We run a chain of family restaurants, where staff lose hours walking between kitchen and tables. We want an indoor robot waiter, a friendly standing figure with a face and one fixed tray, that our own workshop can build and look after.

1. We need 60 robots a year.
2. It carries up to 40 kg, set down in the middle of the tray. The tray is at least 350 x 250 mm and stands 850 to 1,100 mm above the floor.
3. At a 750 mm high table, the tray reaches at least 150 mm over the edge while everything lower stays clear.
4. It travels at 1.2 m/s on a clear, level floor.
5. It never tips in an emergency stop. On ramps of 1:12 and on mopped floors (friction 0.3) it stops and stays put, also without power.
6. It crosses square edges of 5 mm and bevelled sills of 10 mm.
7. It is at most 500 mm wide, 900 mm long and 1,650 mm high, weighs at most 65 kg and turns on the spot within a 1,100 mm circle.
8. It works 8 hours on one charge.
9. It charges itself at our docks. These have two sprung pins 270 mm apart, 100 mm above the floor, carrying up to 20 A. Allow 10 mm of parking error each way.
10. It finds its own way, and notices people, chair legs and steps down in time to stop.
11. Staff can stop it from behind, and can release it with a key and push it away.
12. Spilled soup must not reach anything electrical.
13. A chair leg pressed against the front with 500 N, 50 mm above the floor, must not jam the wheels.
14. It speaks, and the guest confirms on the tray that the order is taken.
15. A technician can change the battery without taking off the figure's body panels.

The designer's answer:

**The tray tries to tip it**

Forty kilograms on a tray that reaches over a table is the hard case. I put the tray's middle 284 mm ahead of the mast and its front edge at 437. The base ends at 280, so the tray overhangs it by 157.

The front support must lie as far forward as the base allows. A trailing castor is the usual choice. With 23 mm of trail and a 50 mm wheel it needs a free radius of about 48, and when trailing it would touch the floor 202 ahead of the mast. A 76 mm omni wheel needs no room to swivel and touches at 231. With robot and load at about 99 kg, those 29 mm are worth 967 N x 0.029 m = 28 N m. I take omni wheels in front and castors behind.

My sum of the parts gives about 59 kg, with the centre of mass 50 mm behind the mast. About the front wheels that holds the tail down with 575 N x 0.281 m = 162 N m. The load lifts it with 392 N x 0.053 m = 21, which leaves about 141.

To get there, the battery lies against the rear wall and two steel blocks of 30 x 120 x 118 mm, 3.3 kg each, stand beside it. The deck and the front half of the cover are aluminium, while the rear half is steel. The uprights have walls of only 1.5 mm.

**Grip that doesn't lift the tail**

Six wheels on a real floor need springs, or the driven pair hangs over a dip. But sprung tyres also lift the tail. On a 1:12 ramp the full robot pulls with 80 N. At a friction of 0.3, two tyres pressed down with 160 N each give 96 N, or 88 after braking has unloaded them a little. So 160 N it is.

Where do they go? Under the mast they would lift the tail with 320 N x 0.231 m = 74 N m, more than half of what I have. Right at the front, in place of the omni wheels, the 150 mm tyres would put the axle 194 ahead of the mast, and the rear corners would sweep 1,190 mm, over the limit. At 112 ahead, just behind the omni wheels, they lift with 320 x 0.119 = 38 N m and the circle is 1,040 mm.

Each wheel trails on a milled 6061 carrier that swings on the front axle. The pivot is only 38 mm high, so a newton of braking takes 38/119 = 0.32 N off the tyre. A 2.2 N/mm spring, compressed by 41 mm, gives 90 N. Through levers of 174 and 119 mm that is 132 N at the tyre, and the drive's own weight adds the rest. The wheel sinks 12.6 and rises 14.2 mm between rubber stops.

The brakes are spring-applied, so they hold without power. With 0.2 N m on the motor shaft and a 20:1 gearbox they give 4 N m per wheel, or 107 N at both tyres. The centre of mass is 590 mm high with a full tray, so a stop tips with 107 x 0.59 = 63 N m against 141 - 38 = 103. That counts the load at the tray's surface; dishes whose own middle lies 100 mm above it turn the 63 into 67. Without the steel blocks only about 69 would remain, and such dishes would use up nearly all of it. A stronger brake is no better: at a friction of 0.5 the tyres can pass 138 N, which takes 81 of the 103.

The motor gives 0.32 N m. Through the gearbox, at 94 % efficiency, that is 6 N m or 80 N per tyre. The ramp and 2 % rolling drag ask 100 N from both. At 3,060 rpm the wheel makes 153 rpm, which is 1.2 m/s. Two 6202 bearings carry the wheel, the outer one 1.5 mm from the tyre's middle plane, so the gearbox only turns it.

A low obstacle that stops the front wheels dead sets another limit. Lifting the full robot's centre of mass over them takes 967 N x 0.018 m = 17 J, and at 0.5 m/s it carries 12 J. At 1.2 m/s it carries 71. With only 15 kg aboard, lifting takes 34 J and 1.2 m/s carries 53, of which I expect the impact to swallow about half; a test must show that. So the controller judges the load from the motor current, allows 1.2 m/s up to 15 kg and comes down to 0.5 m/s at 40 and on ramps. Facing down a 1:12 ramp, 7 J tips the full robot, so there it must stay below 0.38 m/s.

**A steel mast inside a plastic figure**

The mast is a weldment of S235: four 25 mm square tubes with a 40 mm beam between them at 901 mm. The arms are fixed 25 x 2 tubes, since nothing here needs an elbow. Each takes 196 N at 250 mm from its flange, 49 N m. On a section modulus of 1,228 mm³ that is 40 MPa, or 80 if one arm takes everything, against a yield of 235. A bent 3 mm aluminium plate under the ABS tray top spreads the load to four pillars.

At 60 a year, injection tools for a body this tall make no sense. I form the skin from ABS sheet. The back mirrors the front, so one tool serves both shells and another both skirt panels. Forming asks for draft and generous radii, and leaves no bosses, so sintered PA12 ribs and sockets are bonded inside. Wide screw holes leave 0.7 mm each way to set the seams. The base is laser-cut and bent sheet.

**Seeing, wiring and soup**

The laser scanner looks out through the 28 mm gap between base and hem. Five ultrasonic modules watch low down and a depth camera looks over the tray. Two sensors under the wrists meet the floor about 1,170 mm ahead of the front wheels. With 15 kg aboard the brakes need roughly 0.5 m from full speed, 0.6 on a wet floor.

A 12 mm upstand runs along the seam in the base top and round the mast's opening. The base is wider than the hem, so 20 mm of the upstand stand in the open on each side. The scanner sits in a closed well with a drain to the floor.

Motor cables stay in the base, with slack for the suspension. The harness rises through a lined opening in the deck, between the uprights, and is tied to the shelves. Each contact of the stop button opens its own relay in the drive supply. One also feeds the brakes and the other switches their return, so either closes them without the controller.

**Building and opening it**

The bottom plate takes castors, front axle and bench-built drives, then the deck, the mast and the two cover halves. Front shelves, collar, flanks and front panels follow, then arms, tray and head. The boards and rear panels close it. Six outside screws free the rear shell and skirt, and the boards are behind them. The front panels are screwed from inside, so they come off last. The battery slides out behind a lid with four screws.

**Against the brief**

- Volume: the processes suit 60 a year; the workshop hours still have to be worked out.
- Tray and load: met, 410 x 306 mm at 975 mm, with 40 kg in the middle.
- Reach over the table: met, 155 mm beyond the cover's screw heads, with the forearms' underside at 849.
- Speed: to be tested up to 15 kg, by running the front wheels against a low obstacle at 1.2 m/s; missed above that, with 0.5 m/s at 40 kg. For 1.2 m/s at 40 kg, a sensor must find whatever on the floor could stop the wheels, more than 71 J / 88 N = 0.8 m ahead.
- Emergency stop: to be tested with the load in the middle; missed with 40 kg far forward. By calculation the tail stays down with a centred load. The spare 40 N m equals 40 kg standing some 100 mm too far forward, and rolling drag takes part of it. Front wall, front wheels and drives 20 mm further back would cost about 967 N x 0.02 m = 19 N m of that. Load cells under the tray must keep it parked while the load stands too far forward. How they carry the tray, and at what reading it parks, still has to be worked out.
- Ramp and wet floor: to be tested. By calculation it holds, but only with 88 N of grip against 80. If it slips, the springs must press harder.
- Edges and sills: to be tested with a run-up; missed from a standstill with 40 kg. I expect 6 and 13 mm at 0.5 m/s on a dry floor. On a wet floor it may stick. From a standstill a full robot does: a 5 mm edge asks 463 N x 0.57 = 264 N, and the tyres grip with 190. It needs larger front wheels, or a sensor behind so that it can back up for a run.
- Size: met, 494 mm wide over the screw heads, 803 long and 1,500 high, turning in 1,040.
- Mass: to be weighed. I estimate 59 kg against 65, though I had budgeted 50.
- Running time: 768 Wh down to 20 % at an estimated 75 W gives 8.2 hours. To be tested. An ageing pack will fall short, so it must then dock below 20 %, or the pack must grow.
- Dock: met, with contact faces 26 mm across at 270 mm spacing: a pin 10 mm off still lands 3 mm inside the edge.
- Sensing: to be tested; missed for steps that run almost along its path. The beams that look for steps meet the floor 13 mm inside the front wheels, so a step whose edge runs almost along the robot's path can reach a wheel unseen. The sensors must turn 3° outward, past the wheels, and the test must include that. Nothing looks for steps behind, so it reverses only onto its dock.
- Stop and release: met, both on the back. The key works only with the main switch off or the battery flat. For a flat battery there is a reserve of 24 V and 0.8 Ah on the rear hip shelf; the brakes draw 0.6 A, so it lifts them for about an hour. If that is flat too, staff must push past the brakes at about 110 N, which topples it if they push high up; a label must send them to the base.
- Spills: missed at the main switch and the speaker's grille, which are open to splashes and need a cap and a baffle; elsewhere to be tested with water.
- Chair leg: met where the steel bumpers stand, which includes the inner part of each front wheel: 500 N at a bumper's end gives 15.5 N m / 131 mm³ = 118 MPa, half the yield. At the rounded corners only the cover guards the outer 15 mm or so of each wheel: to be tested. If it dents onto the wheel, the bumpers must follow the corner.
- Speech and confirmation: met, with a loudspeaker and a button in the tray.
- Battery change: met, as the 150 mm wide pack leaves through a 154 mm hatch in the base.

One weakness lies outside the list. Empty, a sideways push of about 95 N at the shoulder topples it: 575 N x 0.195 m / 1.18 m. The width of the base sets that, so it is 490 mm; at 440, with front wheels and castors 25 mm further in, 83 N would do. A push test must show how much low ballast it needs too, which costs grip on ramps and has only 6 kg left to it.

The load cells and the floor sensor are not in the model that follows. The robot mustn't go among guests until the load cells are in, and the push test and the tests named above are passed. The floor sensor can wait only if you agree to the lower speeds above 15 kg until it is in; that question is still open.

design.py (build123d, millimetres) builds the pieces and their assembly, and ends with product, the parts list, where each made piece names the folder of its shop programs. Its other words: bodies: what moves as one, the first standing still; joins: how the copies of a body hold; joints: a tree, each at 0 in the pose drawn; stops: copies that meet at the end of a range; couples: gears, screws, belts and cables; rolls: how it runs on the floor; springs: their two ends; cables: drawn only; order: each copy with the way it comes from, and how far; show: about six seconds of the product at work; along: threaded on before the wire is fixed; carries: the load of its use; yearly: how many are made in a year; spec: the ratings, loads, sizes and flows of such a product; drives: what moves each axis; tools: tool points with their payload. Part 1 of 5:

FILE: design.py
"""Restaurant tray delivery robot: two driven wheels, two omni wheels and two castors in a box base, a steel mast, formed shells and one fixed tray."""

import functools
import math

from build123d import *


CLEAR = {3: 3.4, 4: 4.5, 5: 5.5, 6: 6.6, 8: 9}  # clearance holes, ISO 273
PITCH = {3: 0.5, 4: 0.7, 5: 0.8, 6: 1, 8: 1.25}
CLINCH = {3: (4.2, 6.3, 1.5), 4: (5.4, 7.9, 2), 6: (8.7, 11, 4)}  # self-clinching nuts: hole, body, height
RIVET_HOLE, RIVET_HEAD, RIVET_HT, RIVET_L, RIVET_THREAD = 6, 9, 1, 10, 4.5  # blind rivet nut M4
BOND = 0.15  # glue line on formed faces
SEAM = 1
LEAD_IN = 0.5

# Base cover
BASE_W, BASE_FRONT, BASE_R = 490, 280, 35  # wide against a push from the side, long in front against a stop with a full tray
BASE_REAR = 360  # the battery lies far back and weighs against a loaded tray
BASE_LOW, BASE_TOP = 30, 187
COVER_T = 1.5
COVER_SCREW_X, COVER_SCREW_Z, COVER_HOLE = 100, 77, 5.5  # wide for M4: the cover is rolled and welded
TOP_SCREWS = [(120, -243), (192, -154), (-100, 130), (100, 130)]
STRAP, STRAP_T, STRAP_Z, STRAP_SCREW_Y = (44, 20), 4, (45, 160), 12  # they tie the cover's halves together
COVER_STANDOFF = (7.1, 22)  # self-clinching, M4
UPSTAND_H, UPSTAND_END, UPSTAND_PLAY, UPSTAND_GAP = 12, 239, 3, 2  # under the skirt and 20 past its hem on each side, it keeps spills out of the seam and of the mast's opening
SEAM_SEAL = (165, UPSTAND_H, 3)  # foam, squeezed by a third
SONAR_Z, SONAR_PITCH, SONAR_HOLE = 95, 29, 20
SONAR_CAN, SONAR_CAN_H, SONAR_REACH = 16, 12, 24
WELL_W, WELL_FRONT, WELL_REAR, WELL_FLOOR = 92, -273, -165, 158
WELL_SCREW_X, SCANNER_SCREW_X, SCANNER_Y = 57, 33, -202
WELL_WALL, WELL_SUMP, WELL_FALL, WELL_NOTCH, SCANNER_PORT = 2.5, 150, 0.035, (20, 8), 23
DRAIN_AT, DRAIN_D, DRAIN_BORE = (38, WELL_FRONT + 4.5), 11, 8
HATCH_W, HATCH_TOP = 154, 153  # battery opening
LID_W, LID_SCREW_X, LID_SCREW_Z = 190, 86, (45, 145)
CONTACT_X, CONTACT_Z, SWITCH_Z = 135, 100, 145  # charging contacts and main switch
CONTACT_D, CONTACT_T, CONTACT_STUD, CONTACT_THREAD = 28, 3, 23, 19  # M6
INSULATOR_D, INSULATOR_T, INSULATOR_HOLE = 35, 2, 12
CONTACT_WASHER, BACKING_WASHER, LOCK_WASHER = (24, 6.4, 1.5), (18, 6.4, 1.6), (11.8, 6.1, 1.6)  # outside, bore, thickness
NUT_FLATS, NUT_H, LUG_T, LUG_L, LUG_D, LUG_LEAN = 10, 5.2, 1.5, 20, 5, 35

# Chassis
FLOOR_LOW, FLOOR_T, FLOOR_X, FLOOR_END, FLOOR_WING = 25, 5, 111, 18, (156, 36)
FLOOR_Z = FLOOR_LOW + FLOOR_T
TAB_W, TAB_TOP, TAB_R = 20, 87, 6
BUMPER_IN, BUMPER_ROOT, BUMPER_LOW, BUMPER_TOP, BUMPER_BACK = 50, 179, 37, 60, -251  # steel, right behind the front wall and across both front wheels
DECK_T, DECK_Z = 5, 163.5
DECK_TOP = DECK_Z + DECK_T
DECK_X, DECK_FRONT, DECK_REAR, DECK_EAR = 112, -254, 320, 12
CABLE_WAY, LINER_T, EARTH_AT = (72, 74), 1.5, (22, 92)
CASTOR_X, CASTOR_Y = 191, 305
# A castor trails, and would meet the floor too far back under a loaded tray: the front rolls on omni wheels, as far forward and as far apart as bumpers and cover allow
OMNI_D, OMNI_W, OMNI_ROLLER, OMNI_Y = 76, 39.7, 18, -231
FRONT_AXLE, FRONT_AXLE_X, FRONT_PILLAR_X, OMNI_X, AXLE_SOCKET, AXLE_DOWEL_X = 16, 186, 96, 206, 20, 70
BRACKET_T, BRACKET_W, BRACKET_FOOT, BRACKET_WEB, BRACKET_SCREW_X, BRACKET_SCREW_Y = 4, 68, 78, 114, 93, 18
WEIGHT, WEIGHT_Y, WEIGHT_THREAD = (30, 120, 118), 290, 18  # with the battery, they weigh against the load on the tray
SHORT_PILLAR_X, SHORT_PILLAR_D, LONG_PILLAR_D, MIDDLE_PILLAR_Y = 129, 16, 20, -161
BATTERY, BATTERY_STEP, BATTERY_PLAY = (150, 185, 120), (100, 35, 40), 1
BATTERY_PAD, BATTERY_PAD_Z, BATTERY_PAD_GAP = (100, 16, 4.5), 96, 3  # foam, squeezed by a third
BATTERY_Y = BASE_REAR - BATTERY_PAD_GAP - BATTERY[1]
BAY_T, BAY_L, BAY_SCREW_X, BAY_SCREW_Y = 2, 82, 89, (186, 220)
DRIVER, DRIVER_AT, DRIVER_HOLES = (64, 106, 30), (42, 102), 96  # behind the motors, under the closed part of the deck

# Drive module; places along the axle are measured from the robot's middle
WHEEL_D, WHEEL_W, TRACK = 150, 40, 360
AXLE_Y, AXLE_Z = -112, WHEEL_D / 2  # right behind the omni wheels, which then have little leverage against a turn
RIM_D, RIM_BORE, RIM_WEB, RIM_HOLE, HUB_D, HUB_END = 126, 116, 190, 20, 36, 210
WHEEL_CAP, WHEEL_CAP_SINK = (25, 4), 13.44  # for ISO 10642 M6
CARRIER_IN, CARRIER_OUT, CARRIER_H = 134, 156, 64
PILOT_D, BOLT_CIRCLE, GEAR_FLANGE = 50, 70, 60  # gearbox flange: 60 square, pilot 50, four M5 on 70
GEARBOX_IN, MOTOR_IN, GEAR_FLANGE_T, GEAR_RATIO = 76, 40, 8, 20
BEARING = (15, 35, 11)  # 6202
BEARING_AT, BEARING_GAP = 156, 6
BEARING_END = BEARING_AT + 2 * BEARING[2] + BEARING_GAP
HOUSING_IN, HOUSING_FLANGE, HOUSING_FLANGE_T, HOUSING_D, HOUSING_LIP = 146, 84, 7, 46, (30, 3)
CLIP_SLOT = 1.6  # DIN 472, 35 x 1.5
SHAFT_IN, SHAFT_TAIL_D, SHAFT_COLLAR, SHAFT_COLLAR_D = 116, 14, 140, 20
KEY, KEY_L, KEY_DEEP, KEY_HUB, KEY_AT = 5, 16, 3, 2.3, (127, 199)  # DIN 6885 A, 5 x 5 x 16

# Suspension
# Each wheel trails on a carrier that swings on the front axle. The pivot lies low, so that a newton of braking takes only 0.32 N off the tyre,
# and the tyre lies close to the line over which the robot would tip, so that its spring does little to lift the tail
SWING_Y, SWING_Z, DROOP, BUMP = OMNI_Y, OMNI_D / 2, -6, 7  # degrees; the wheel sinks 12.6 and rises 14.2
SWING_D, SWING_SHOULDER, SWING_PLAY, SHIM = 15, 112, 0.1, (21, 15.1, 1)  # shim ring DIN 988
SWING_HUB_D, SWING_SEAT_D, SWING_EYE_D, SWING_ARM = 25, 22, 34, 32
BUSH_D, BUSH_L, BUSH_FLANGE, BUSH_T = 17, 12, 23, 1
SWING_HUB_IN, SWING_END = SWING_SHOULDER + SHIM[2] + SWING_PLAY + BUSH_T, CARRIER_OUT + BUSH_T + SWING_PLAY + SHIM[2]
ROD_X, ROD_Y, ROD_D, ROD_TOP, ROD_THREADS = (CARRIER_IN + CARRIER_OUT) / 2, -57, 12, 152, ((8, 28), (6, 14))  # threads at top and foot: size, depth
BUFFER_D, BUFFER_T, BUMP_Y, HORN_W = 20, 8, -126, 24
FORK_ROOT, FORK_END, FORK_SLOT, FORK_TOP, SEAT_D, SEAT_DEEP = -69, -39, 14, 72, 29, 2
SEAT_Z = FORK_TOP - SEAT_DEEP
SPRING_WIRE, SPRING_D, SPRING_COILS, SPRING_FREE, SPRING_FITTED = 2.5, 26, 14, 123, ROD_TOP - SEAT_Z  # 2.2 N/mm and 90 N: with the drive's own weight, 160 N on the tyre at rest, 100 at full droop
SPRING_CAP_T, SPRING_SPIGOT = 4, (20.4, 6)

# Mast and arm frames
TUBE, TUBE_WALL, UPRIGHT_WALL = 25, 2, 1.5  # the uprights are thin, to keep the weight low
BEAM, BEAM_WALL, BEAM_L, POST, POST_WALL = 40, 4, 360, 30, 3
UPRIGHT_X, UPRIGHT_Y, UPRIGHT_L = 55, (BEAM + TUBE) / 2, 1037
MAST_FACE = UPRIGHT_Y + TUBE / 2
MAST_SEAT = MAST_FACE + RIVET_HT  # what is screwed to an upright bears on its rivet nuts
FOOT, FOOT_BOLT, DOWEL_D, PLATE_T, MAST_TOP_T = (215, 120), (92, 45), 6, 6, 4
MAST_Z = DECK_TOP + PLATE_T
MAST_TOP = MAST_Z + UPRIGHT_L + MAST_TOP_T
POST_L, CAP, CAP_SCREWS = 69, (42, 38), [(-7, 5), (7, 5)]
CAP_TOP = MAST_TOP + POST_L + PLATE_T
GROMMET, GROMMET_HOLE, GROMMET_Y = (23, 13, 2), 20, 32  # outside, bore, lip
ARM_X, ARM_Z, ARM_L, ARM_FLANGE_T = 162.5, 901, 378, 8
ARM_ROOT = -BEAM / 2 - PLATE_T - ARM_FLANGE_T
PAD, PAD_SCREW = (30, 72), 28
TRAY_PILLAR_D, TRAY_SCREW_WAY, TRAY_PILLAR_Y, FOREARM_SCREW_Y = 16, 12, (-360, -215), (-285, -180)
FLANK_SCREW_X, FLANK_SCREW_Z, POST_D = 86, 10, 10
SHELF_T, DECK_SHELF_T, SHELF_DROP, SHELF_RISE = 2, 3, 30, 38
# shelves on the mast: height of the top, reach, width, screws of the rib that it carries
LOWER_SHELF, HIP_SHELF, CHEST_SHELF = (250, 180, 240, 90), (460, 158, 190, 80), (1150, 80, 135, 28)
SHELF_SCREW, RIB_ABOVE = 21, 24
SKIRT_STAY, HIP_STAY, STAY_T, STAY_WEB, FINGER = (300, 197), (520, 165), 4, 10, (8, 60)  # stays hold the shells' side edges: height, reach
RIB_T, RIB_H, RIB_POST, RIB_HOLE = 2.5, 26, 14, 9
SPEAKER_FACE, SPEAKER_BOX, SPEAKER_SCREW_Z, SPEAKER_BRACKET_W = 122, 124, 80, 135
COMPUTER, COMPUTER_Y, COMPUTER_HOLES = (118, 100, 42), 118, 75  # VESA 75
AMPLIFIER, AMPLIFIER_Y, AMPLIFIER_HOLES = (60, 44, 18), 100, 72
RESERVE = (60, 46, 50)  # reserve battery of the brake release; on the rear hip shelf it uses the same holes as the amplifier in front
BOARD_T, BOARD_Y, BOARD_EDGE, STANDOFF_L = 1.6, 112, 5, 10
POWER_BOARD, POWER_BOARD_X, CONTROL_BOARD, CONTROL_BOARD_X = (130, 100), -48, (90, 100), 68
POWER_SOCKETS = {"battery": (48, -30), "left driver": (22, -12), "right driver": (22, -26), "switch": (0, -42), "left brake": (-14, -42), "right brake": (-24, -42),
                 "computer": (-35, -42), "scanner": (-47, -42), "amplifier": (-57, -32), "stop": (-6, 8), "link": (-9, 43), "release": (24, -43.5), "reserve": (50, 10)}
# pins that take single wires, from the middle of their socket
SWITCH_PINS = [(4, 0), (-4, 0), (0, 0)]  # JST VH: off contact, common, on contact
STOP_PINS = [(2.1, 2.75), (-2.1, 2.75), (2.1, -2.75), (-2.1, -2.75)]  # Mini-Fit Jr: a row for each contact
RELEASE_PINS = [(1.5, 2), (1.5, -1), (-1.5, 2), (-1.5, -1)]  # Micro-Fit: a column for each contact
CONTROL_SOCKETS = {**{f"sonar {k + 1}": (-26 + 13 * k, -42) for k in range(5)}, "drop 1": (-34, -30), "drop 2": (-21, -30), "bus": (-8, -30), "gauge": (-18, -21), "tray": (8, -30), "computer": (25, -30), "link": (-17, 43)}
BOARD_Z = LOWER_SHELF[0] - DECK_SHELF_T + STANDOFF_L

# Skin of the body. Rows: height, half width, half depth, fullness of the section; the back mirrors the front
TORSO = [(190, 220, 213, 3), (300, 216, 210, 2.9), (370, 213, 204, 2.8), (435, 204, 196, 2.7), (500, 189, 185, 2.6), (565, 174, 171, 2.6), (635, 163, 155, 2.6),
         (700, 154, 140, 2.6), (760, 151, 130, 2.6), (840, 151, 127, 2.6), (960, 151, 127, 2.6), (1020, 157, 126, 2.6), (1080, 166, 123, 2.6), (1145, 176, 113, 2.6),
         (1176, 179, 104, 2.6), (1191, 176, 98, 2.55), (1205, 167, 91, 2.5), (1220, 152, 82, 2.4), (1234, 129, 72, 2.3), (1248, 99, 60, 2.2), (1262, 62, 43, 2.1), (1270, 38, 31, 2)]
# the upper arm swells from the flank: height, rise, half depth
UPPER_ARM = [(500, 0, 70), (725, 0, 70), (745, 4, 70), (790, 33, 78), (840, 60, 84), (960, 60, 84), (1000, 54, 83), (1058, 40, 80), (1117, 14, 70), (1152, 0, 58), (1300, 0, 58)]
ARMHOLE = [(187, 556), (164, 602), (144, 642), (128, 695), (117, 745), (111, 860), (116, 987), (129, 1088), (140, 1120), (155, 1147), (172, 1165), (195, 1183)]
WALL, LEAN = 3, 0.055  # lean: the draft where the shells part
HEM_Z, SKIRT_SEAM_Z, SKIRT_SEAM_R = 215, 360, 275
COLLAR_Z, COLLAR_R = 1272, 68
FLANK_UNDER, FLANK_WALL, FLANK_EDGE, FLANK_Z, FLANK_L, FLANK_W = 3.5, 2.5, 100, 884, 604, 260
ELBOW_WINDOW, ELBOW_WINDOW_Y = (32, 80), -58
GRILLE_Z, GRILLE_RINGS, GRILLE_PITCH, GRILLE_HOLE = 630, 10, 8, 3
HEM_COVER, HEM_COVER_Z, HEM_WINDOW = (76, 32, 12), 243, (64, 20, 6)
POD, POD_Z, POD_FACE, POD_DEEP, POD_WALL, POD_R, POD_SCREW_Z = (146, 212), 1018, 127, 26, 2, 18, 940  # rear panel
SCREEN, SCREEN_Z, STOP_Z, STOP_HOLE, STOP_CHANNEL = (110, 66), 1005, 1082, 22.3, (126, 46, 14)
POD_SCREWS = [(side * UPRIGHT_X, z) for z in (STOP_Z, POD_SCREW_Z) for side in (1, -1)]
RELEASE_Z = POD_SCREW_Z  # the key that releases the brakes lies under the screen, well away from the stop button

# Forearm and tray
FOREARM_IN, FOREARM_OUT, FOREARM_WAIST_X, FOREARM_WALL, FOREARM_DRAFT = 126, 199, 193, 2, 3
WRIST_Y, WRIST_R, CHIN_R, FOREARM_SEAM_Z, FOREARM_WAIST_Z = -380, 52, 46, 888, 856.5
FOREARM_ROUND_TOP, FOREARM_ROUND_LOW, FOREARM_ROUND_OUT = 26, 30, 9
DISC_X, DISC_D, DISC_T, DISC_SPACER_D = 200, 96, 5, 10
KNOB_D, KNOB_H, KNOB_HOLE, SLEEVE_D, FOREARM_BOSS_D = 24, 14, (5, 10), 20, 14
TRAY, TRAY_R, TRAY_Y, TRAY_TOP, TRAY_H = (410, 306), 36, -284, 975, 22
TRAY_TOP_T, TRAY_EDGE_R, PAN_WALL, PAN_R, PAN_DRAFT = 4, 2, 2, 14, 4
TRAY_PLATE, TRAY_PLATE_T, TRAY_PLATE_LIP = (360, 266), 3, 15
TRAY_UNDER, TRAY_PLATE_TOP = TRAY_TOP - TRAY_H, TRAY_TOP - TRAY_TOP_T
BUTTON_D, BUTTON_H, BUTTON_M, BUTTON_HOLE, BUTTON_NUT = 42, 3.8, 30, 30.5, (34, 3)  # it stands on the plate, and ends just under the top's face
TRAY_LEAD, TRAY_LEAD_HOLE, TRAY_PLUG, TRAY_PLUG_Y = (162.5, -250), 17, (8, 26, 13), -210  # the holes pass the plug
PAN_SCREW, PAN_STANDOFF, PAN_GAP = (100, 100), 15, 0.6  # the pan seats on its standoffs, and silicone closes the gap at its trimmed rim
DROP_AT, DROP_TILT, DROP_BACK, DROP_HOLES, DROP_WINDOW = (173, -384), 50, 17, 24, (17, 18, 4)  # the drop sensors look ahead from under the wrists

# Neck and head
NECK, NECK_WALL, NECK_LOW = (52, 36), 2.5, 1256
COLLAR_SCREW_X = 34
CAMERA_Z, CAMERA_SLOT, CAMERA_WINDOW_Y, CAMERA_WINDOW_T, CAMERA_SCOOP = 1229, (57, 12), 74, 2, 23
CAMERA, CAMERA_TILT, CAMERA_BACK, CAMERA_SCREW_X = (58, 14, 12), 12, 14.5, 34.5  # it looks down, over the tray's front edge
CAMERA_FOOT, CAMERA_FOOT_TOP = (78, 3, 9), -5
HEAD, HEAD_Z, HEAD_LOW, HEAD_WALL = (141.5, 104, 114.5), 1386, 1282, 2.5  # half sizes
HEAD_PAST = 6  # each half is cut this far from its widest line, for draft
FACE, FACE_WALL, FACE_EDGE = (118, 87), 2, 34
HEAD_PLATE, HEAD_PLATE_T, HEAD_PLATE_Y, HEAD_LUG, DISPLAY, DISPLAY_HOLES = (224, 92), 4, -10, (104, 28), (184, 114, 14), 75  # VESA 75
HEAD_SCREW_Y, HEAD_HOOP = 9, 4

# Swivel castor, 50 mm, top plate 60 x 60
CASTOR_D = 50  # wheel diameter
CASTOR_W = 20  # tread width
CASTOR_H = 70  # total height, floor to plate top
CASTOR_PL = 60  # plate length
CASTOR_PW = 60  # plate width
CASTOR_PT = 2  # plate thickness
CASTOR_HX = 48  # bolt holes apart, along the plate's length
CASTOR_HY = 48  # bolt holes apart, along its width
CASTOR_HOLE = 6.2  # bolt hole
CASTOR_OFF = 23  # axle behind the swivel axis
CASTOR_HUB = 25  # hub length, between the fork's legs
CASTOR_AXLE = 6  # axle bolt
CASTOR_T = 2  # fork sheet thickness
CASTOR_RACE = 40  # diameter of the swivel bearing
CASTOR_RH = 8  # height of the swivel bearing

# Spring-applied brake, 0.2 N m
BRAKE_OD = 46  # coil body's diameter
BRAKE_L = 25  # length from the mounting face
BRAKE_PCD = 40  # circle of the three mounting screws
BRAKE_HOLE = 3.2  # hole for a mounting screw
BRAKE_SLEEVE = 5  # diameter of the spacer sleeves round the screws
BRAKE_FLANGE = 0  # thickness of the steel flange on z = 0; 0 if the disc rubs on the machine's own face
BRAKE_DISC = 4  # friction disc's thickness
BRAKE_PLATE = 2.5  # armature plate's thickness
BRAKE_GAP = 0.1  # air gap when braked
BRAKE_BORE = 6  # hub's bore, H7
BRAKE_KEY = 2  # keyway's width
BRAKE_KH = 1  # keyway's depth in the hub
BRAKE_HUB = 10.5  # hub's outer diameter
BRAKE_HL = 8  # hub's length
BRAKE_WIRE = 1.3  # lead's outer diameter

# Bore circlip DIN 472, 35 x 1.5
CLIP_T = 1.5  # ring thickness
CLIP_LUG = 5.4  # height of the lugs, across the ring
CLIP_B = 3.4  # ring's width opposite the gap
CLIP_HOLE = 2.5  # plier holes
CLIP_GROOVE = 37  # groove diameter
CLIP_GAP = 6.8  # gap between the lugs, fitted

# Shaft circlip DIN 471, 15 x 1
RING_T = 1  # ring thickness
RING_LUG = 3.6  # height of the lugs, across the ring
RING_B = 2.2  # ring's width opposite the gap
RING_HOLE = 1.7  # plier holes
RING_WIDE = 3.4  # width of a lug, along the ring
RING_GROOVE = 14.3  # groove diameter
RING_SLOT = 1.1  # groove width
RING_GAP = 3.3  # gap between the lugs, fitted

# Stop button, 22 mm
STOP_D = 22  # threaded body in the hole
STOP_COLLAR = 29.5  # collar diameter
STOP_COLLAR_H = 11  # collar height
STOP_HEAD = 40  # mushroom head diameter
STOP_HEAD_H = 19  # head height
STOP_RISE = 39  # head's top above the panel, without a key
STOP_TRAVEL = 5  # travel to the latch
STOP_KEY_D = 0  # lock barrel in the head, 0 for twist release
STOP_PANEL = 2  # panel thickness that it is drawn for
STOP_MAX_PANEL = 5  # thickest panel
STOP_NUT = 29  # fixing ring diameter
STOP_NUT_H = 6  # fixing ring height
STOP_DEEP = 47  # depth behind the panel's front, without solder tabs
STOP_BLOCK_W = 10  # width of one contact block
STOP_BLOCK_L = 38  # length of the contact blocks
STOP_BLOCKS = 2  # contact blocks side by side
STOP_SCREW = 5.5  # head of a terminal screw, turned from behind (0: solder tabs)
STOP_TERM_W = 0  # solder tab's width (0: screw terminals)
STOP_TERM_T = 0  # solder tab's thickness
STOP_TERM_L = 0  # solder tab's length

# Main switch
SWITCH_L = 31  # rim length, in front of the panel
SWITCH_W = 25  # rim width
SWITCH_RIM = 2.2  # rim thickness
SWITCH_CUT_L = 28.5  # cut-out length
SWITCH_CUT_W = 22  # cut-out width
SWITCH_PANEL_MIN = 0.8  # thinnest panel
SWITCH_PANEL_MAX = 3  # thickest panel
SWITCH_DEPTH = 17  # body depth behind the panel's front, without the tabs
SWITCH_TILT = 8  # tilt of the rocker to either side
SWITCH_TAB_W = 6.3  # width of the push-on tabs
SWITCH_TAB_L = 9  # length of the tabs
SWITCH_TABS = [[x, y] for x in (-10, 0, 10) for y in (-5.5, 5.5)]  # tabs' places, x and y

# Loudspeaker, 102 mm
SPEAKER_W = 102  # frame's width, both ways
SPEAKER_DEEP = 37  # depth behind the flange
SPEAKER_CUT = 93  # cut-out
SPEAKER_PITCH = 81.5  # between the screw holes, both ways
SPEAKER_HOLE = 4.5  # screw hole
SPEAKER_TRAY = 21  # basket depth
SPEAKER_MAG = 60  # magnet diameter
SPEAKER_MAG_T = 10  # magnet thickness
SPEAKER_MAG_ID = 32  # magnet's hole
SPEAKER_PLATE = 3  # thickness of each steel plate at the magnet

# Shoulder screw 10 x 60, M8, ISO 7379
PIVOT_D = 10  # shoulder diameter, h8
PIVOT_L = 60  # shoulder length, +0.25 / 0
PIVOT_M = 8  # thread, major diameter
PIVOT_PITCH = 1.25  # thread pitch
PIVOT_B = 13  # thread length below the shoulder, neck included
PIVOT_NECK = 6.25  # neck diameter between thread and shoulder
PIVOT_NECKW = 2.8  # neck length, without thread
PIVOT_RELIEF = 2  # grinding relief under the head, where the shoulder doesn't guide
PIVOT_HEAD = 16  # head diameter
PIVOT_K = 7  # head height
PIVOT_HEX = 5  # hexagon socket, across flats
PIVOT_SOCKET = 4.2  # socket depth

# Key switch of the brake release, 22 mm
RELEASE_BARREL = 22  # barrel thread, major diameter
RELEASE_BARREL_L = 16  # barrel length behind the panel's front
RELEASE_BEZEL = 30  # bezel diameter
RELEASE_RIM = 9  # bezel height above the panel
RELEASE_FACE = 19  # diameter of the turning part in the bezel
RELEASE_TURN = 45  # the key turns so far against its spring
RELEASE_PANEL = 2  # panel thickness that the nut is drawn for
RELEASE_NUT_H = 5  # fixing ring height
RELEASE_BLOCKS = (2, 20, 40)  # contact blocks: count, pitch, length
RELEASE_DEPTH = 45  # depth behind the panel's front, without wires
RELEASE_HOLE = 22.3  # hole in the panel
RELEASE_NOTCH = (3.2, 13)  # notch for the lug: width, reach from the middle

UP = (Align.CENTER, Align.CENTER, Align.MIN)
DOWN = (Align.CENTER, Align.CENTER, Align.MAX)
BOTH = (1, -1)
BACK = Plane.ZX.rotated((0, -90, 0))  # faces +y; its x runs along -x and its y along z


def four(x, y):
    return [(i * x, j * y) for i in BOTH for j in BOTH]


def through(rows, u):
    """The row at u, on curves that pass through all rows and never overshoot them."""
    k = max(0, min(len(rows) - 2, sum(r[0] <= u for r in rows) - 1))

    def rate(j, i):
        j = max(0, min(len(rows) - 2, j))
        return (rows[j + 1][i] - rows[j][i]) / (rows[j + 1][0] - rows[j][0])

    def slope(j, i):
        p, q = rate(j - 1, i), rate(j, i)
        return 2 * p * q / (p + q) if p * q > 0 else 0

    h = rows[k + 1][0] - rows[k][0]
    t = (u - rows[k][0]) / h
    return [(1 + 2 * t) * (1 - t) ** 2 * rows[k][i] + t * (1 - t) ** 2 * h * slope(k, i) + t * t * (3 - 2 * t) * rows[k + 1][i] + t * t * (t - 1) * h * slope(k + 1, i) for i in range(1, len(rows[0]))]


@functools.cache
def girth(z):
    return through(TORSO, z), through(UPPER_ARM, z)


def skin(turn, z, arm):
    """The point of the body's skin at that height, turned so far from +x toward +y; arm: with the upper arm."""
    (a, b, n), (rise, half) = girth(z)
    c, s = math.cos(turn), math.sin(turn)
    r = (abs(c) ** n + abs(s) ** n) ** (1 / n)
    y = b * s / r
    swell = rise * max(0, 1 - abs(y / half) ** 3) ** 2 if arm else 0
    return Vector((a - LEAN * (math.hypot(y, 15) if arm else y)) * c / r + swell, y, z)


def under(turn, z, depth, arm=False):
    """The point at height z that lies depth under the skin, measured square to it."""

    def sunk(h):
        p = skin(turn, h, arm)
        return p - (skin(turn + 1e-4, h, arm) - p).cross(skin(turn, h + 0.05, arm) - p).normalized() * depth

    h = z
    for _ in range(3 if depth else 0):
        p = sunk(h)
        h += (z - p.Z) * 0.1 / (sunk(h + 0.1).Z - p.Z)
    p = sunk(h)
    return p.X, p.Y, z


def levels(low, high, step):
    """Heights at even steps along the outline: a loft through uneven sections bulges."""
    run, heights = [0], [low + (high - low) * k / 400 for k in range(401)]
    for p, q in zip(heights, heights[1:]):
        run.append(run[-1] + math.hypot(q - p, 1.5 * (girth(q)[0][0] - girth(p)[0][0])))
    count = max(round(run[-1] / step), 4)
    return [through(list(zip(run, heights)), run[-1] * k / count)[0] for k in range(count + 1)]


def section(points):
    return Wire([Edge.make_spline(points, parameters=list(range(len(points)))), Edge.make_line(points[-1], points[0])])


def half_section(z, depth):
    return [(x, y if 0 < k < 24 else 0, z) for k in range(25) for x, y, _ in [under(math.pi * k / 24, z, depth)]]


def flank_section(z, depth):
    return [under(math.radians(4 * k), z, depth, True) for k in range(-17, 18)]


SHELL_LEVELS, SKIRT_LEVELS, FLANK_LEVELS = (340, 1264, 22), (200, 490, 22), (570, 1194, 10)


@functools.cache
def half_body(low, high, step, depth=0):
    """The half of the body toward +y."""
    return Solid.make_loft([section(half_section(z, depth)) for z in levels(low, high, step)])


@functools.cache
def flank_body(low, high, step, depth):
    """The side of the body toward +x, with its upper arm."""
    return Solid.make_loft([section(flank_section(z, depth)) for z in levels(low, high, step)])


def skirt_line(gap):
    """All that lies under the seam between shell and skirt."""
    with BuildSketch(BACK) as below:
        with Locations((0, SKIRT_SEAM_Z + SKIRT_SEAM_R)):
            Rectangle(2 * BASE_W, 2 * BASE_W, align=(Align.CENTER, Align.MAX))
            Circle(SKIRT_SEAM_R + gap, mode=Mode.SUBTRACT)
    return below.sketch


def neckline(gap):
    with BuildSketch(BACK) as neck:
        with Locations((0, COLLAR_Z)):
            Circle(COLLAR_R - gap)
    return neck.sketch


def armholes():
    (x0, z0), (x1, z1) = ARMHOLE[0], ARMHOLE[-1]
    with BuildSketch(BACK) as holes:
        with BuildLine():
            Spline(ARMHOLE)
            Polyline((x0, z0), (BASE_W / 2, z0), (BASE_W / 2, z1), (x1, z1))
        make_face()
        mirror(about=Plane.YZ)
    return holes.sketch


def rib_screws(*shelves):
    return [(side * x, top + RIB_ABOVE) for top, _, _, x in shelves for side in BOTH]


def grille():
    rings = [(GRILLE_PITCH * ring, 2 * math.pi * k / (6 * ring)) for ring in range(1, GRILLE_RINGS + 1) for k in range(6 * ring)]
    return [(0, GRILLE_Z), *((r * math.cos(a), GRILLE_Z + r * math.sin(a)) for r, a in rings)]


@functools.cache
def body_shell():
    """What front and rear shell share: both come off one forming tool."""
    with BuildPart() as shell:
        add(half_body(SHELL_LEVELS[0] + 5, SHELL_LEVELS[1] + 2, SHELL_LEVELS[2]))
        add(half_body(*SHELL_LEVELS, WALL), mode=Mode.SUBTRACT)
        split(bisect_by=BACK.offset(SEAM / 2), keep=Keep.TOP)
        extrude(armholes(), amount=BASE_FRONT, dir=(0, 1, 0), mode=Mode.SUBTRACT)
        extrude(skirt_line(-SEAM / 2), amount=BASE_FRONT, dir=(0, 1, 0), mode=Mode.SUBTRACT)
        extrude(neckline(0), amount=BASE_FRONT, mode=Mode.SUBTRACT)
    return shell.part


def make_front_shell():
    with BuildPart() as shell:
        add(body_shell())
        with BuildSketch(BACK):
            with Locations(*grille()):
                Circle(GRILLE_HOLE / 2)
        extrude(amount=BASE_FRONT, mode=Mode.SUBTRACT)
    return shell.part


def make_rear_shell():
    with BuildPart() as shell:
        add(body_shell())
        with BuildSketch(BACK):
            with Locations((0, POD_Z)):
                RectangleRounded(POD[0] + 2 * SEAM, POD[1] + 2 * SEAM, POD_R + SEAM)
            with Locations(*rib_screws(HIP_SHELF, CHEST_SHELF)):
                Circle(RIB_HOLE / 2)
        extrude(amount=BASE_FRONT, mode=Mode.SUBTRACT)
    return shell.part


@functools.cache
def skirt():
    with BuildPart() as panel:
        add(half_body(HEM_Z, SKIRT_LEVELS[1] - 5, SKIRT_LEVELS[2]))
        add(half_body(*SKIRT_LEVELS, WALL), mode=Mode.SUBTRACT)
        split(bisect_by=BACK.offset(SEAM / 2), keep=Keep.TOP)
        extrude(skirt_line(SEAM / 2), amount=BASE_FRONT, dir=(0, 1, 0), mode=Mode.INTERSECT)
    return panel.part


def make_front_skirt():
    with BuildPart() as panel:
        add(skirt())
        with BuildSketch(BACK):
            with Locations((0, HEM_COVER_Z)):
                RectangleRounded(*HEM_WINDOW)
        extrude(amount=BASE_FRONT, mode=Mode.SUBTRACT)
    return panel.part


def make_rear_skirt():
    with BuildPart() as panel:
        add(skirt())
        with BuildSketch(BACK):
            with Locations(*rib_screws(LOWER_SHELF)):
                Circle(RIB_HOLE / 2)
        extrude(amount=BASE_FRONT, mode=Mode.SUBTRACT)
    return panel.part


def make_hem_cover():
    face = girth(HEM_COVER_Z)[0][1]
    hook, catch = HEM_WINDOW[0] / 2 - 0.2, face - WALL - 0.6
    with BuildPart() as cover:
        with BuildSketch(BACK.offset(face - 2)):
            with Locations((0, HEM_COVER_Z)):
                RectangleRounded(*HEM_COVER)
        extrude(amount=6)
        fillet(cover.edges().group_by(Axis.Y)[-1], 2.5)
        add(half_body(*SKIRT_LEVELS, -0.15), mode=Mode.SUBTRACT)
        with BuildSketch(BACK.offset(face + 1)):  # spigot that locates it in the window
            with Locations((0, HEM_COVER_Z)):
                RectangleRounded(HEM_WINDOW[0] - 2 * HEM_WINDOW[2], HEM_WINDOW[1] - 0.6, 2)
                RectangleRounded(HEM_WINDOW[0] - 2 * HEM_WINDOW[2] - 4, HEM_WINDOW[1] - 4.6, 1, mode=Mode.SUBTRACT)
        extrude(amount=-WALL - 1)
        with BuildSketch(Plane.XY.offset(HEM_COVER_Z)):  # two catches, each on a hairpin spring
            Polygon((hook - 3.2, face + 1), (hook - 3.2, catch - 8), (hook - 1, catch - 8), (hook - 1, catch - 4), (hook + 0.8, catch - 0.6), (hook + 0.8, catch), (hook, catch), (hook, face - 0.8),
                    (hook - 1.1, face - 0.8), (hook - 1.1, catch - 2), (hook - 2.1, catch - 4), (hook - 2.1, face + 1), align=None)
            mirror(about=Plane.YZ)
        extrude(amount=3, both=True)
    return cover.part


@functools.cache
def make_left_flank():
    """The robot's left side is +x. Its edge laps under both shells."""
    with BuildPart() as flank:
        add(flank_body(FLANK_LEVELS[0] + 4, FLANK_LEVELS[1] - 3, FLANK_LEVELS[2], FLANK_UNDER))
        add(flank_body(*FLANK_LEVELS, FLANK_UNDER + FLANK_WALL), mode=Mode.SUBTRACT)
        with BuildSketch(Plane.YZ.offset(FLANK_EDGE)):
            with Locations((0, FLANK_Z)):
                SlotOverall(FLANK_L, FLANK_W, rotation=90)
            with Locations((ELBOW_WINDOW_Y, ARM_Z)):
                RectangleRounded(*ELBOW_WINDOW, 6, mode=Mode.SUBTRACT)
        extrude(amount=BASE_W / 2, mode=Mode.INTERSECT)
    return flank.part


def make_right_flank():
    with BuildPart() as flank:
        add(make_left_flank())
        mirror(about=Plane.YZ, mode=Mode.REPLACE)
    return flank.part


@functools.cache
def forearm_body(upper, less=0, past=0):
    """One half of the forearm as a solid, less thinner all round; it reaches past the seam by past."""
    top, bottom, nose, way = ARM_Z + WRIST_R, ARM_Z - WRIST_R, WRIST_Y - WRIST_R, 1 if upper else -1
    lean = math.tan(math.radians(FOREARM_DRAFT))
    with BuildPart() as half:
        with BuildSketch(Plane.XY.offset(FOREARM_SEAM_Z - way * past)):  # from above: full at the wrist, slimmer toward the elbow
            with BuildLine():
                FilletPolyline((FOREARM_OUT, nose - 20), (FOREARM_OUT, WRIST_Y + 70), (FOREARM_WAIST_X, WRIST_Y + 170), (FOREARM_WAIST_X, 20), radius=400)
                Polyline((FOREARM_WAIST_X, 20), (FOREARM_IN, 20), (FOREARM_IN, nose - 20), (FOREARM_OUT, nose - 20))
            make_face()
            if less or past:
                offset(amount=past * lean - less, kind=Kind.INTERSECTION)
        extrude(amount=way * (70 + past), taper=FOREARM_DRAFT)
        with BuildSketch(Plane.YZ):  # from the side
            with BuildLine():
                if upper:
                    ends = (nose - 30 * lean, ARM_Z - 30), (0, top)
                    FilletPolyline(ends[0], (nose + WRIST_R * lean, top), ends[1], radius=WRIST_R)
                else:
                    ends = (nose - 2 * lean, FOREARM_SEAM_Z + 17), (0, bottom)
                    FilletPolyline(ends[0], (nose + 54 * lean, bottom), (WRIST_Y + 15, bottom), (WRIST_Y + 70, FOREARM_WAIST_Z), (-160, FOREARM_WAIST_Z), (-105, bottom), ends[1], radius=[CHIN_R - 8, 150, 150, 150, 150])
                Polyline(ends[1], (0, ends[0][1]), ends[0])
            make_face()
            if less:
                offset(amount=-less, kind=Kind.INTERSECTION)
        extrude(amount=BASE_W / 2, dir=(1, 0, 0), mode=Mode.INTERSECT)
        for inner, r in ((True, FOREARM_ROUND_TOP if upper else FOREARM_ROUND_LOW), (False, FOREARM_ROUND_OUT)):
            crown = half.edges().filter_by(lambda e: way * (e.position_at(0.5).Z - FOREARM_SEAM_Z) > 1 - past and e.position_at(0.5).Y < -10 and e.bounding_box().size.X < 12)
            fillet(crown.filter_by(lambda e: e.position_at(0.5).X < FOREARM_IN + 10 if inner else e.position_at(0.5).X > FOREARM_WAIST_X - 10), r - less)
    return half.part


def elbow():
    """The flank's outline at the forearm, a seam's width larger."""
    return Face(section(flank_section(ARM_Z, FLANK_UNDER - SEAM)))


@functools.cache
def forearm_half(upper):
    way = 1 if upper else -1
    with BuildPart() as half:
        add(forearm_body(upper))
        add(forearm_body(upper, FOREARM_WALL, 4), mode=Mode.SUBTRACT)
        split(bisect_by=Plane.XY.offset(FOREARM_SEAM_Z + way * SEAM / 2), keep=Keep.TOP if upper else Keep.BOTTOM)
        extrude(elbow(), amount=2 * WRIST_R, both=True, mode=Mode.SUBTRACT)
        with BuildSketch(Plane.XY.offset(FOREARM_SEAM_Z)):
            if upper:
                with Locations(*[(ARM_X, y) for y in TRAY_PILLAR_Y]):
                    Circle(TRAY_PILLAR_D / 2 + 0.5)
                with Locations(TRAY_LEAD):
                    Circle(TRAY_LEAD_HOLE / 2)
            else:
                with Locations(*[(ARM_X, y) for y in FOREARM_SCREW_Y]):
                    Circle(CLEAR[4] / 2)
                with Locations(DROP_AT):
                    RectangleRounded(*DROP_WINDOW)
        extrude(amount=way * 2 * WRIST_R, mode=Mode.SUBTRACT)
        if upper:
            with BuildSketch(Plane.YZ.offset(FOREARM_OUT)):
                with Locations((WRIST_Y, ARM_Z)):
                    Circle(DISC_SPACER_D / 2 + 0.5)
            extrude(amount=-10, mode=Mode.SUBTRACT)
    return half.part


def make_left_forearm_top():
    return forearm_half(True)


def make_left_forearm_bottom():
    return forearm_half(False)


def make_right_forearm_top():
    with BuildPart() as half:
        add(forearm_half(True))
        mirror(about=Plane.YZ, mode=Mode.REPLACE)
    return half.part


def make_right_forearm_bottom():
    with BuildPart() as half:
        add(forearm_half(False))
        mirror(about=Plane.YZ, mode=Mode.REPLACE)
    return half.part


DROP_FACE = Plane((0, 0, FOREARM_WALL / 2), (1, 0, 0), (0, math.sin(math.radians(DROP_TILT)), math.cos(math.radians(DROP_TILT)))).offset(DROP_BACK)


def make_drop_sensor_holder():
    """Bonded into the forearm's bottom; its spigot fills the window there. The sensor looks down through it."""
    floor = FOREARM_WALL + BOND
    with BuildPart() as holder:
        with BuildSketch(DROP_FACE):
            Rectangle(DROP_HOLES + 8, 16)
        extrude(amount=-2 * DROP_BACK)
        split(bisect_by=Plane.XY.offset(floor), keep=Keep.TOP)
        with BuildSketch():
            RectangleRounded(DROP_WINDOW[0] - 0.6, DROP_WINDOW[1] - 0.6, DROP_WINDOW[2])
        extrude(amount=floor)
        with BuildSketch(DROP_FACE):
            SlotOverall(12, 8)
        extrude(amount=-2 * DROP_BACK, mode=Mode.SUBTRACT)
        with Locations(DROP_FACE):
            with GridLocations(DROP_HOLES, 0, 2, 1):
                Hole(2, 8)  # for M3 heat-set inserts
    return holder.part


def make_wrist_disc():
    with BuildPart() as disc:
        Cylinder(DISC_D / 2, DISC_T, align=UP)
        fillet(disc.edges().group_by(Axis.Z)[-1], 3)
        Hole(CLEAR[4] / 2)
    return disc.part


def make_wrist_knob():
    """It screws onto a stud and clamps the wrist disc."""
    with BuildPart() as knob:
        Cylinder(KNOB_D / 2, KNOB_H, align=UP)
        fillet(knob.edges().group_by(Axis.Z)[-1], 6)
        Cylinder(KNOB_HOLE[0] / 2, KNOB_HOLE[1], align=UP, mode=Mode.SUBTRACT)  # for an M4 heat-set insert
    return knob.part


def tray_pillars():
    return [(side * ARM_X, y - TRAY_Y) for side in BOTH for y in TRAY_PILLAR_Y]


def make_tray_top():
    with BuildPart() as top:
        with BuildSketch():
            RectangleRounded(*TRAY, TRAY_R)
        extrude(amount=TRAY_TOP_T)
        fillet(top.edges().group_by(Axis.Z)[-1], TRAY_EDGE_R)
        Hole(BUTTON_D / 2 + 0.2)
    return top.part


def pan_body(size, corner, deep, edge, less=0, past=0):
    """A shallow formed box as a solid, from its rim at z = 0 upward."""
    grow = past * math.tan(math.radians(PAN_DRAFT)) - less
    with BuildPart() as pan:
        with BuildSketch(Plane.XY.offset(-past)):
            RectangleRounded(size[0] + 2 * grow, size[1] + 2 * grow, corner + grow)
        extrude(amount=deep - less + past, taper=PAN_DRAFT)
        fillet(pan.edges().group_by(Axis.Z)[-1], edge - less)
    return pan.part


TRAY_PAN_BOX, POD_BOX = (TRAY, TRAY_R, PAN_STANDOFF + PAN_WALL - PAN_GAP, PAN_R), (POD, POD_R, POD_DEEP, 7)


def make_tray_pan():
    """Drawn upside down, as it is formed."""
    with BuildPart() as pan:
        add(pan_body(*TRAY_PAN_BOX))
        add(pan_body(*TRAY_PAN_BOX, PAN_WALL, 2), mode=Mode.SUBTRACT)
        with Locations(*tray_pillars()):
            Hole(TRAY_PILLAR_D / 2 + 0.5)
        with Locations((-TRAY_LEAD[0], TRAY_LEAD[1] - TRAY_Y)):
            Hole(TRAY_LEAD_HOLE / 2)
        with Locations(*four(*PAN_SCREW)):
            Hole(CLEAR[3] / 2)
    return pan.part


def make_rear_panel():
    with BuildPart() as panel:
        add(pan_body(*POD_BOX))
        add(pan_body(*POD_BOX, POD_WALL, 2), mode=Mode.SUBTRACT)
        with BuildSketch():
            with Locations((0, SCREEN_Z - POD_Z)):
                RectangleRounded(*SCREEN, 4)
            with Locations((0, STOP_Z - POD_Z)):
                Circle(STOP_HOLE / 2)  # 22 mm panel button, IEC 60947
            with Locations((0, RELEASE_Z - POD_Z)):
                Circle(RELEASE_HOLE / 2)
                with Locations((0, RELEASE_NOTCH[1] / 2)):
                    SlotCenterToCenter(RELEASE_NOTCH[1], RELEASE_NOTCH[0], rotation=90)
            with Locations(*[(x, z - POD_Z) for x, z in POD_SCREWS]):
                Circle(CLEAR[4] / 2)
        extrude(amount=POD_DEEP, mode=Mode.SUBTRACT)
    return panel.part


CAMERA_WINDOW = Plane((0, -CAMERA_WINDOW_Y, CAMERA_Z), (1, 0, 0), (0, -math.cos(math.radians(CAMERA_TILT)), -math.sin(math.radians(CAMERA_TILT))))
CAMERA_PLACE = CAMERA_WINDOW.offset(-CAMERA_BACK).location
CAMERA_SCREWS = [Pos(side * CAMERA_SCREW_X, CAMERA_FOOT_TOP, CAMERA_FOOT[2] / 2) * Rot(90, 0, 0) for side in BOTH]  # on the camera, facing down


def make_collar():
    """The camera's window lies between a brow and a scoop, which leave its whole field of view free."""
    (long, high), t = CAMERA_SLOT, CAMERA_WINDOW_T
    bosses = [CAMERA_PLACE * place for place in CAMERA_SCREWS]
    with BuildPart() as seat:  # thickens the wall under the scoop, and carries the camera
        with BuildSketch(CAMERA_WINDOW.offset(-t)):
            SlotOverall(long + 5, high + 5)
        extrude(amount=16, taper=-CAMERA_SCOOP)
        with Locations(*bosses):
            Cylinder(4.5, 24, align=DOWN)
        add(half_body(1192, 1268, 14, 1).mirror(Plane.XZ), mode=Mode.INTERSECT)
    with BuildPart() as brow:
        with BuildSketch(CAMERA_WINDOW.offset(t)):
            SlotOverall(long + 5, high + 5)
        extrude(amount=20, dir=-CAMERA_WINDOW.z_dir, taper=-10)
        fillet(brow.faces().sort_by(Axis.Y)[0].edges(), 1.2)
        add(half_body(1192, 1268, 14, 1).mirror(Plane.XZ), mode=Mode.SUBTRACT)
    with BuildPart() as collar:
        add(half_body(1195, 1270, 14))
        add(half_body(1190, 1266, 14, WALL), mode=Mode.SUBTRACT)
        mirror(about=Plane.XZ)
        add(seat.part)
        add(brow.part)
        extrude(neckline(SEAM), amount=BASE_FRONT, both=True, mode=Mode.INTERSECT)
        with BuildSketch(Plane.XZ):  # two legs stand on the mast and carry the neck
            Polygon((COLLAR_SCREW_X - 7, MAST_TOP), (NECK[0] + 6, MAST_TOP), (NECK[0] + 6, NECK_LOW + 4.5), (NECK[0] - 3, NECK_LOW + 4.5), (NECK[0] - 3, NECK_LOW - 3),
                    (NECK[0] + 2, NECK_LOW - 8), (NECK[0] + 2, MAST_TOP + 5), (COLLAR_SCREW_X - 7, MAST_TOP + 5), align=None)
            mirror(about=Plane.YZ)
        extrude(amount=8, both=True)
        with BuildSketch(Plane.XY.offset(NECK_LOW)):
            Ellipse(NECK[0] + 0.2, NECK[1] + 0.2)
        extrude(amount=30, mode=Mode.SUBTRACT)
        for start, size, amount, taper in ((0, (long + 0.4, high + 0.4), t, 0), (t, (long + 0.4, high + 0.4), 16, -CAMERA_SCOOP), (-t, (long - 4, high - 3), t, 0), (-t, (CAMERA[0] + 0.6, CAMERA[1] + 0.6), -CAMERA_BACK, 0)):
            with BuildSketch(CAMERA_WINDOW.offset(start)):  # the window's seat, the scoop, the opening for the lenses, the camera's pocket
                SlotOverall(*size)
            extrude(amount=amount, taper=taper, mode=Mode.SUBTRACT)
        with Locations(*bosses):
            Cylinder(2, 8, align=DOWN, mode=Mode.SUBTRACT)  # for M3 heat-set inserts
        with Locations(*[(side * COLLAR_SCREW_X, 0, MAST_TOP) for side in BOTH]):
            Hole(CLEAR[4] / 2, 6)
    return collar.part


def make_collar_window():
    with BuildPart() as window:
        with BuildSketch():
            SlotOverall(*CAMERA_SLOT)
        extrude(amount=CAMERA_WINDOW_T)
    return window.part


def make_neck():
    with BuildPart() as neck:
        with BuildSketch():
            Ellipse(*NECK)
            Ellipse(NECK[0] - NECK_WALL, NECK[1] - NECK_WALL, mode=Mode.SUBTRACT)
        extrude(amount=HEAD_LOW - 0.5 - NECK_LOW)
    return neck.part


@functools.cache
def head_body(less=0):
    """The egg that the half of the head toward +y is cut from."""
    with BuildPart() as egg:
        Sphere(100, rotation=(0, 90, 0))
    a, b, c = ((size - less) / 100 for size in HEAD)
    return egg.part.rotate(Axis.X, 90).transform_geometry(Matrix([[a, 0, 0, 0], [0, b, 0, -HEAD_PAST], [0, 0, c, 0], [0, 0, 0, 1]]))


def head_halves(less):
    with BuildPart() as both:
        add(head_body(less))
        split(bisect_by=BACK, keep=Keep.TOP)
        mirror(about=Plane.XZ)
    return both.part


def head_shell():
    with BuildPart() as shell:
        add(head_body())
        add(head_body(HEAD_WALL), mode=Mode.SUBTRACT)
        with Locations((0, SEAM / 2, HEAD_LOW - HEAD_Z)):
            Box(400, 200, 400, align=(Align.CENTER, Align.MIN, Align.MIN), mode=Mode.INTERSECT)
    return shell.part


def head_screws():
    """Square to the head's back, one on each side."""
    t = math.asin((HEAD_SCREW_Y + HEAD_PAST) / HEAD[1])
    return [Plane((side * HEAD[0] * math.cos(t), HEAD_SCREW_Y, 0), (0, 0, 1), (side * math.cos(t) / HEAD[0], math.sin(t) / HEAD[1], 0)) for side in BOTH]


def make_head_rim():
    with BuildPart() as rim:
        add(head_shell())
        with BuildSketch(BACK):
            Ellipse(*FACE)
        extrude(amount=HEAD[1], mode=Mode.SUBTRACT)
    return rim.part


def make_head_back():
    with BuildPart() as back:
        add(head_shell())
        with Locations(*head_screws()):
            Hole(CLEAR[3] / 2, 2 * HEAD_WALL)
    return back.part


def make_face_window():
    with BuildPart() as window:
        add(head_body(HEAD_WALL + BOND))
        add(head_body(HEAD_WALL + BOND + FACE_WALL), mode=Mode.SUBTRACT)
        split(bisect_by=BACK.offset(FACE_EDGE), keep=Keep.TOP)
    return window.part

def make_head_frame():
    """A hoop bonded into the rim; the back slides over it. Its lugs are screwed to the head plate."""
    lug_face = HEAD_PLATE_Y - HEAD_PLATE_T
    with BuildPart() as frame:
        with BuildSketch(BACK.offset(lug_face - 8)):
            Rectangle(400, 400)
        extrude(amount=HEAD_SCREW_Y + 6 - lug_face + 8)
        add(head_halves(HEAD_WALL + BOND + HEAD_HOOP), mode=Mode.SUBTRACT)
        with BuildSketch(BACK.offset(lug_face)):
            for x, z in four(*HEAD_LUG):
                SlotCenterPoint((1.2 * x, 1.2 * z), (x, z), 11)
        extrude(amount=-8)
        with Locations(*[screw.offset(-HEAD_WALL) for screw in head_screws()]):
            Cylinder(4.5, 9, align=DOWN)
        add(head_halves(HEAD_WALL + BOND), mode=Mode.INTERSECT)
        split(bisect_by=Plane.XY.offset(HEAD_LOW - HEAD_Z + 25), keep=Keep.TOP)
        with Locations(*[Plane((x, lug_face, z), z_dir=(0, 1, 0)) for x, z in four(*HEAD_LUG)], *[screw.offset(-HEAD_WALL) for screw in head_screws()]):
            Hole(2, 10)  # for M3 heat-set inserts
    return frame.part


# Ribs, sockets and flank brackets are primed and bonded with methacrylate in one fixture, a copy of the mast: it holds each by its screw holes or its slot,
# and the shell by its trimmed edges. The screws' wide holes leave 0.7 each way to set the seams
def rib(shelf, rear):
    """A band bonded into a shell, with two posts that reach its shelf. Front ribs take heat-set inserts, rear ribs screws from outside."""
    top, reach, _, x = shelf
    z = top + RIB_ABOVE
    with BuildPart() as band:
        with Locations((0, reach, z)):
            Box(2 * x + 24, 60, RIB_H, align=(Align.CENTER, Align.MIN, Align.CENTER))
        add(half_body(z - 24, z + 24, 10, WALL + BOND + RIB_T), mode=Mode.SUBTRACT)
        with BuildSketch(BACK.offset(reach)):
            with Locations(*rib_screws(shelf)):
                Circle(RIB_POST / 2)
        extrude(amount=60)
        add(half_body(z - 22, z + 22, 10, WALL + BOND), mode=Mode.INTERSECT)
        with BuildSketch(BACK.offset(reach)):
            with Locations(*rib_screws(shelf)):
                Circle(COVER_HOLE / 2 if rear else 2.5)
        extrude(amount=11, mode=Mode.SUBTRACT)
        if rear:
            with BuildSketch(BACK.offset(reach + 4)):
                with Locations(*rib_screws(shelf)):
                    Circle(RIB_HOLE / 2)
            extrude(amount=60, mode=Mode.SUBTRACT)
    return band.part


def make_front_skirt_rib():
    return rib(LOWER_SHELF, False)


def make_front_hip_rib():
    return rib(HIP_SHELF, False)


def make_front_chest_rib():
    return rib(CHEST_SHELF, False)


def make_rear_skirt_rib():
    return rib(LOWER_SHELF, True)


def make_rear_hip_rib():
    return rib(HIP_SHELF, True)


def make_rear_chest_rib():
    return rib(CHEST_SHELF, True)


@functools.cache
def stay_socket(stay, side):
    """A pad bonded into a shell's side edge; its slot slides over the finger of a stay."""
    z, x = stay
    with BuildPart() as socket:
        with Locations((x - 12, 3, z)):
            Box(40, 50, 36, align=(Align.MIN, Align.MIN, Align.CENTER))
        add(half_body(z - 28, z + 28, 10, WALL + BOND + RIB_T), mode=Mode.SUBTRACT)
        with Locations((x - FINGER[0], 12, z)):
            Box(30, 22, 16, align=(Align.MIN, Align.MIN, Align.CENTER))
        add(half_body(z - 26, z + 26, 10, WALL + BOND), mode=Mode.INTERSECT)
        with BuildSketch(BACK.offset(12)):
            with Locations((-x, z)):
                Rectangle(FINGER[0] + 1, STAY_T + 2)
        extrude(amount=22, mode=Mode.SUBTRACT)
        chamfer(socket.faces().filter_by(Axis.Y).filter_by(lambda f: f.inner_wires()).sort_by(Axis.Y)[0].inner_wires()[0].edges(), 1)
        if side < 0:
            mirror(about=Plane.YZ, mode=Mode.REPLACE)
    return socket.part


def make_skirt_socket():
    return stay_socket(SKIRT_STAY, 1)


def make_mirrored_skirt_socket():
    return stay_socket(SKIRT_STAY, -1)


def make_hip_socket():
    return stay_socket(HIP_STAY, 1)


def make_mirrored_hip_socket():
    return stay_socket(HIP_STAY, -1)


def make_flank_bracket():
    """Bonded into the upper arm, screwed to the back of the beam."""
    depth = FLANK_UNDER + FLANK_WALL + BOND
    with BuildPart() as bracket:
        with BuildSketch():
            with Locations((FLANK_EDGE, -10)):
                Rectangle(BASE_W / 2, 50, align=(Align.MIN, Align.MIN))
            add(Pos(0, 0, -ARM_Z) * Face(section(flank_section(ARM_Z, depth + RIB_T))), mode=Mode.SUBTRACT)
        extrude(amount=30, both=True)
        with Locations((FLANK_SCREW_X - 10, BEAM / 2, 0)):
            Box(BASE_W / 2, 4, BEAM - 4, align=(Align.MIN, Align.MIN, Align.CENTER))
        extrude(Pos(0, 0, -ARM_Z) * Face(section(flank_section(ARM_Z, depth))), amount=BEAM, both=True, mode=Mode.INTERSECT)
        with Locations(*[Plane((FLANK_SCREW_X, BEAM / 2, side * FLANK_SCREW_Z), z_dir=(0, 1, 0)) for side in BOTH]):
            Hole(COVER_HOLE / 2, 5)
    return bracket.part


def bent(path, t, r):
    """The section of a sheet of thickness t whose middle follows path, with right-angled bends of inner radius r."""
    points = [Vector(p) for p in path]
    ways = [(b - a).normalized() for a, b in zip(points, points[1:])]
    left = [Vector(-w.Y, w.X) for w in ways]
    shifts = [left[0], *(a + b for a, b in zip(left, left[1:])), left[-1]]
    turns = [a.cross(b).Z for a, b in zip(ways, ways[1:])]
    with BuildSketch() as outline:
        with BuildLine():
            for side in BOTH:
                FilletPolyline([p + s * side * t / 2 for p, s in zip(points, shifts)], radius=[r + t / 2 - side * turn * t / 2 for turn in turns])
            for k in (0, -1):
                Line(points[k] + shifts[k] * t / 2, points[k] - shifts[k] * t / 2)
        make_face()
    return outline.sketch


def tapped(d, deep):
    """A blind tapped hole from z = 0 downward: the thread, the tap drill beyond it, and the drill's point."""
    core, run = (d - PITCH[d]) / 2, deep + 3 * PITCH[d]
    with BuildPart() as hole:
        with BuildSketch(Plane.XZ):
            Polygon((0, 0), (0, -run - 0.6 * core), (core, -run), (core, -deep), (d / 2, -deep), (d / 2, 0), align=None)
        revolve(axis=Axis.Z)
    return hole.part


def ring(outer, bore, length, edge=0):
    with BuildPart() as part:
        Cylinder(outer / 2, length, align=UP)
        if edge:
            chamfer(part.edges().filter_by(GeomType.CIRCLE), edge)
        Hole(bore / 2)
    return part.part


def pillar(d, length, thread, deep):
    with BuildPart() as part:
        Cylinder(d / 2, length, align=UP)
        chamfer(part.edges().filter_by(GeomType.CIRCLE), LEAD_IN)
        with Locations((0, 0, length), Rot(180, 0, 0)):
            add(tapped(thread, deep), mode=Mode.SUBTRACT)
    return part.part


# Chassis
ENDS = ((-1, BASE_FRONT), (1, BASE_REAR))
CASTORS = [(side * CASTOR_X, CASTOR_Y) for side in BOTH]
CASTOR_SCREWS = [(x + i, y + j) for x, y in CASTORS for i, j in four(CASTOR_HX / 2, CASTOR_HY / 2)]
SHORT_PILLARS = [(side * SHORT_PILLAR_X, CASTOR_Y) for side in BOTH]
FRONT_PILLARS = [(side * FRONT_PILLAR_X, OMNI_Y) for side in BOTH]
DRIVERS = [(side * DRIVER_AT[0], DRIVER_AT[1]) for side in BOTH]
RODS = [(side * ROD_X, ROD_Y) for side in BOTH]
MIDDLE_PILLARS = [(side * FOOT_BOLT[0], MIDDLE_PILLAR_Y) for side in BOTH]
LONG_PILLARS = four(*FOOT_BOLT) + MIDDLE_PILLARS
BRACKET_SCREWS = [(x, CASTOR_Y + y) for x, y in four(BRACKET_SCREW_X, BRACKET_SCREW_Y)]
DRIVER_SCREWS = [(x, y + side * DRIVER_HOLES / 2) for x, y in DRIVERS for side in BOTH]
BAY_SCREWS = [(side * BAY_SCREW_X, y) for side in BOTH for y in BAY_SCREW_Y]
DOWELS = [(side * FOOT_BOLT[0], 0) for side in BOTH]
AXLE_DOWELS = [(side * AXLE_DOWEL_X, OMNI_Y) for side in BOTH]
REAR_INSIDE, CORNER_X = BASE_REAR - COVER_T, BASE_W / 2 - BASE_R
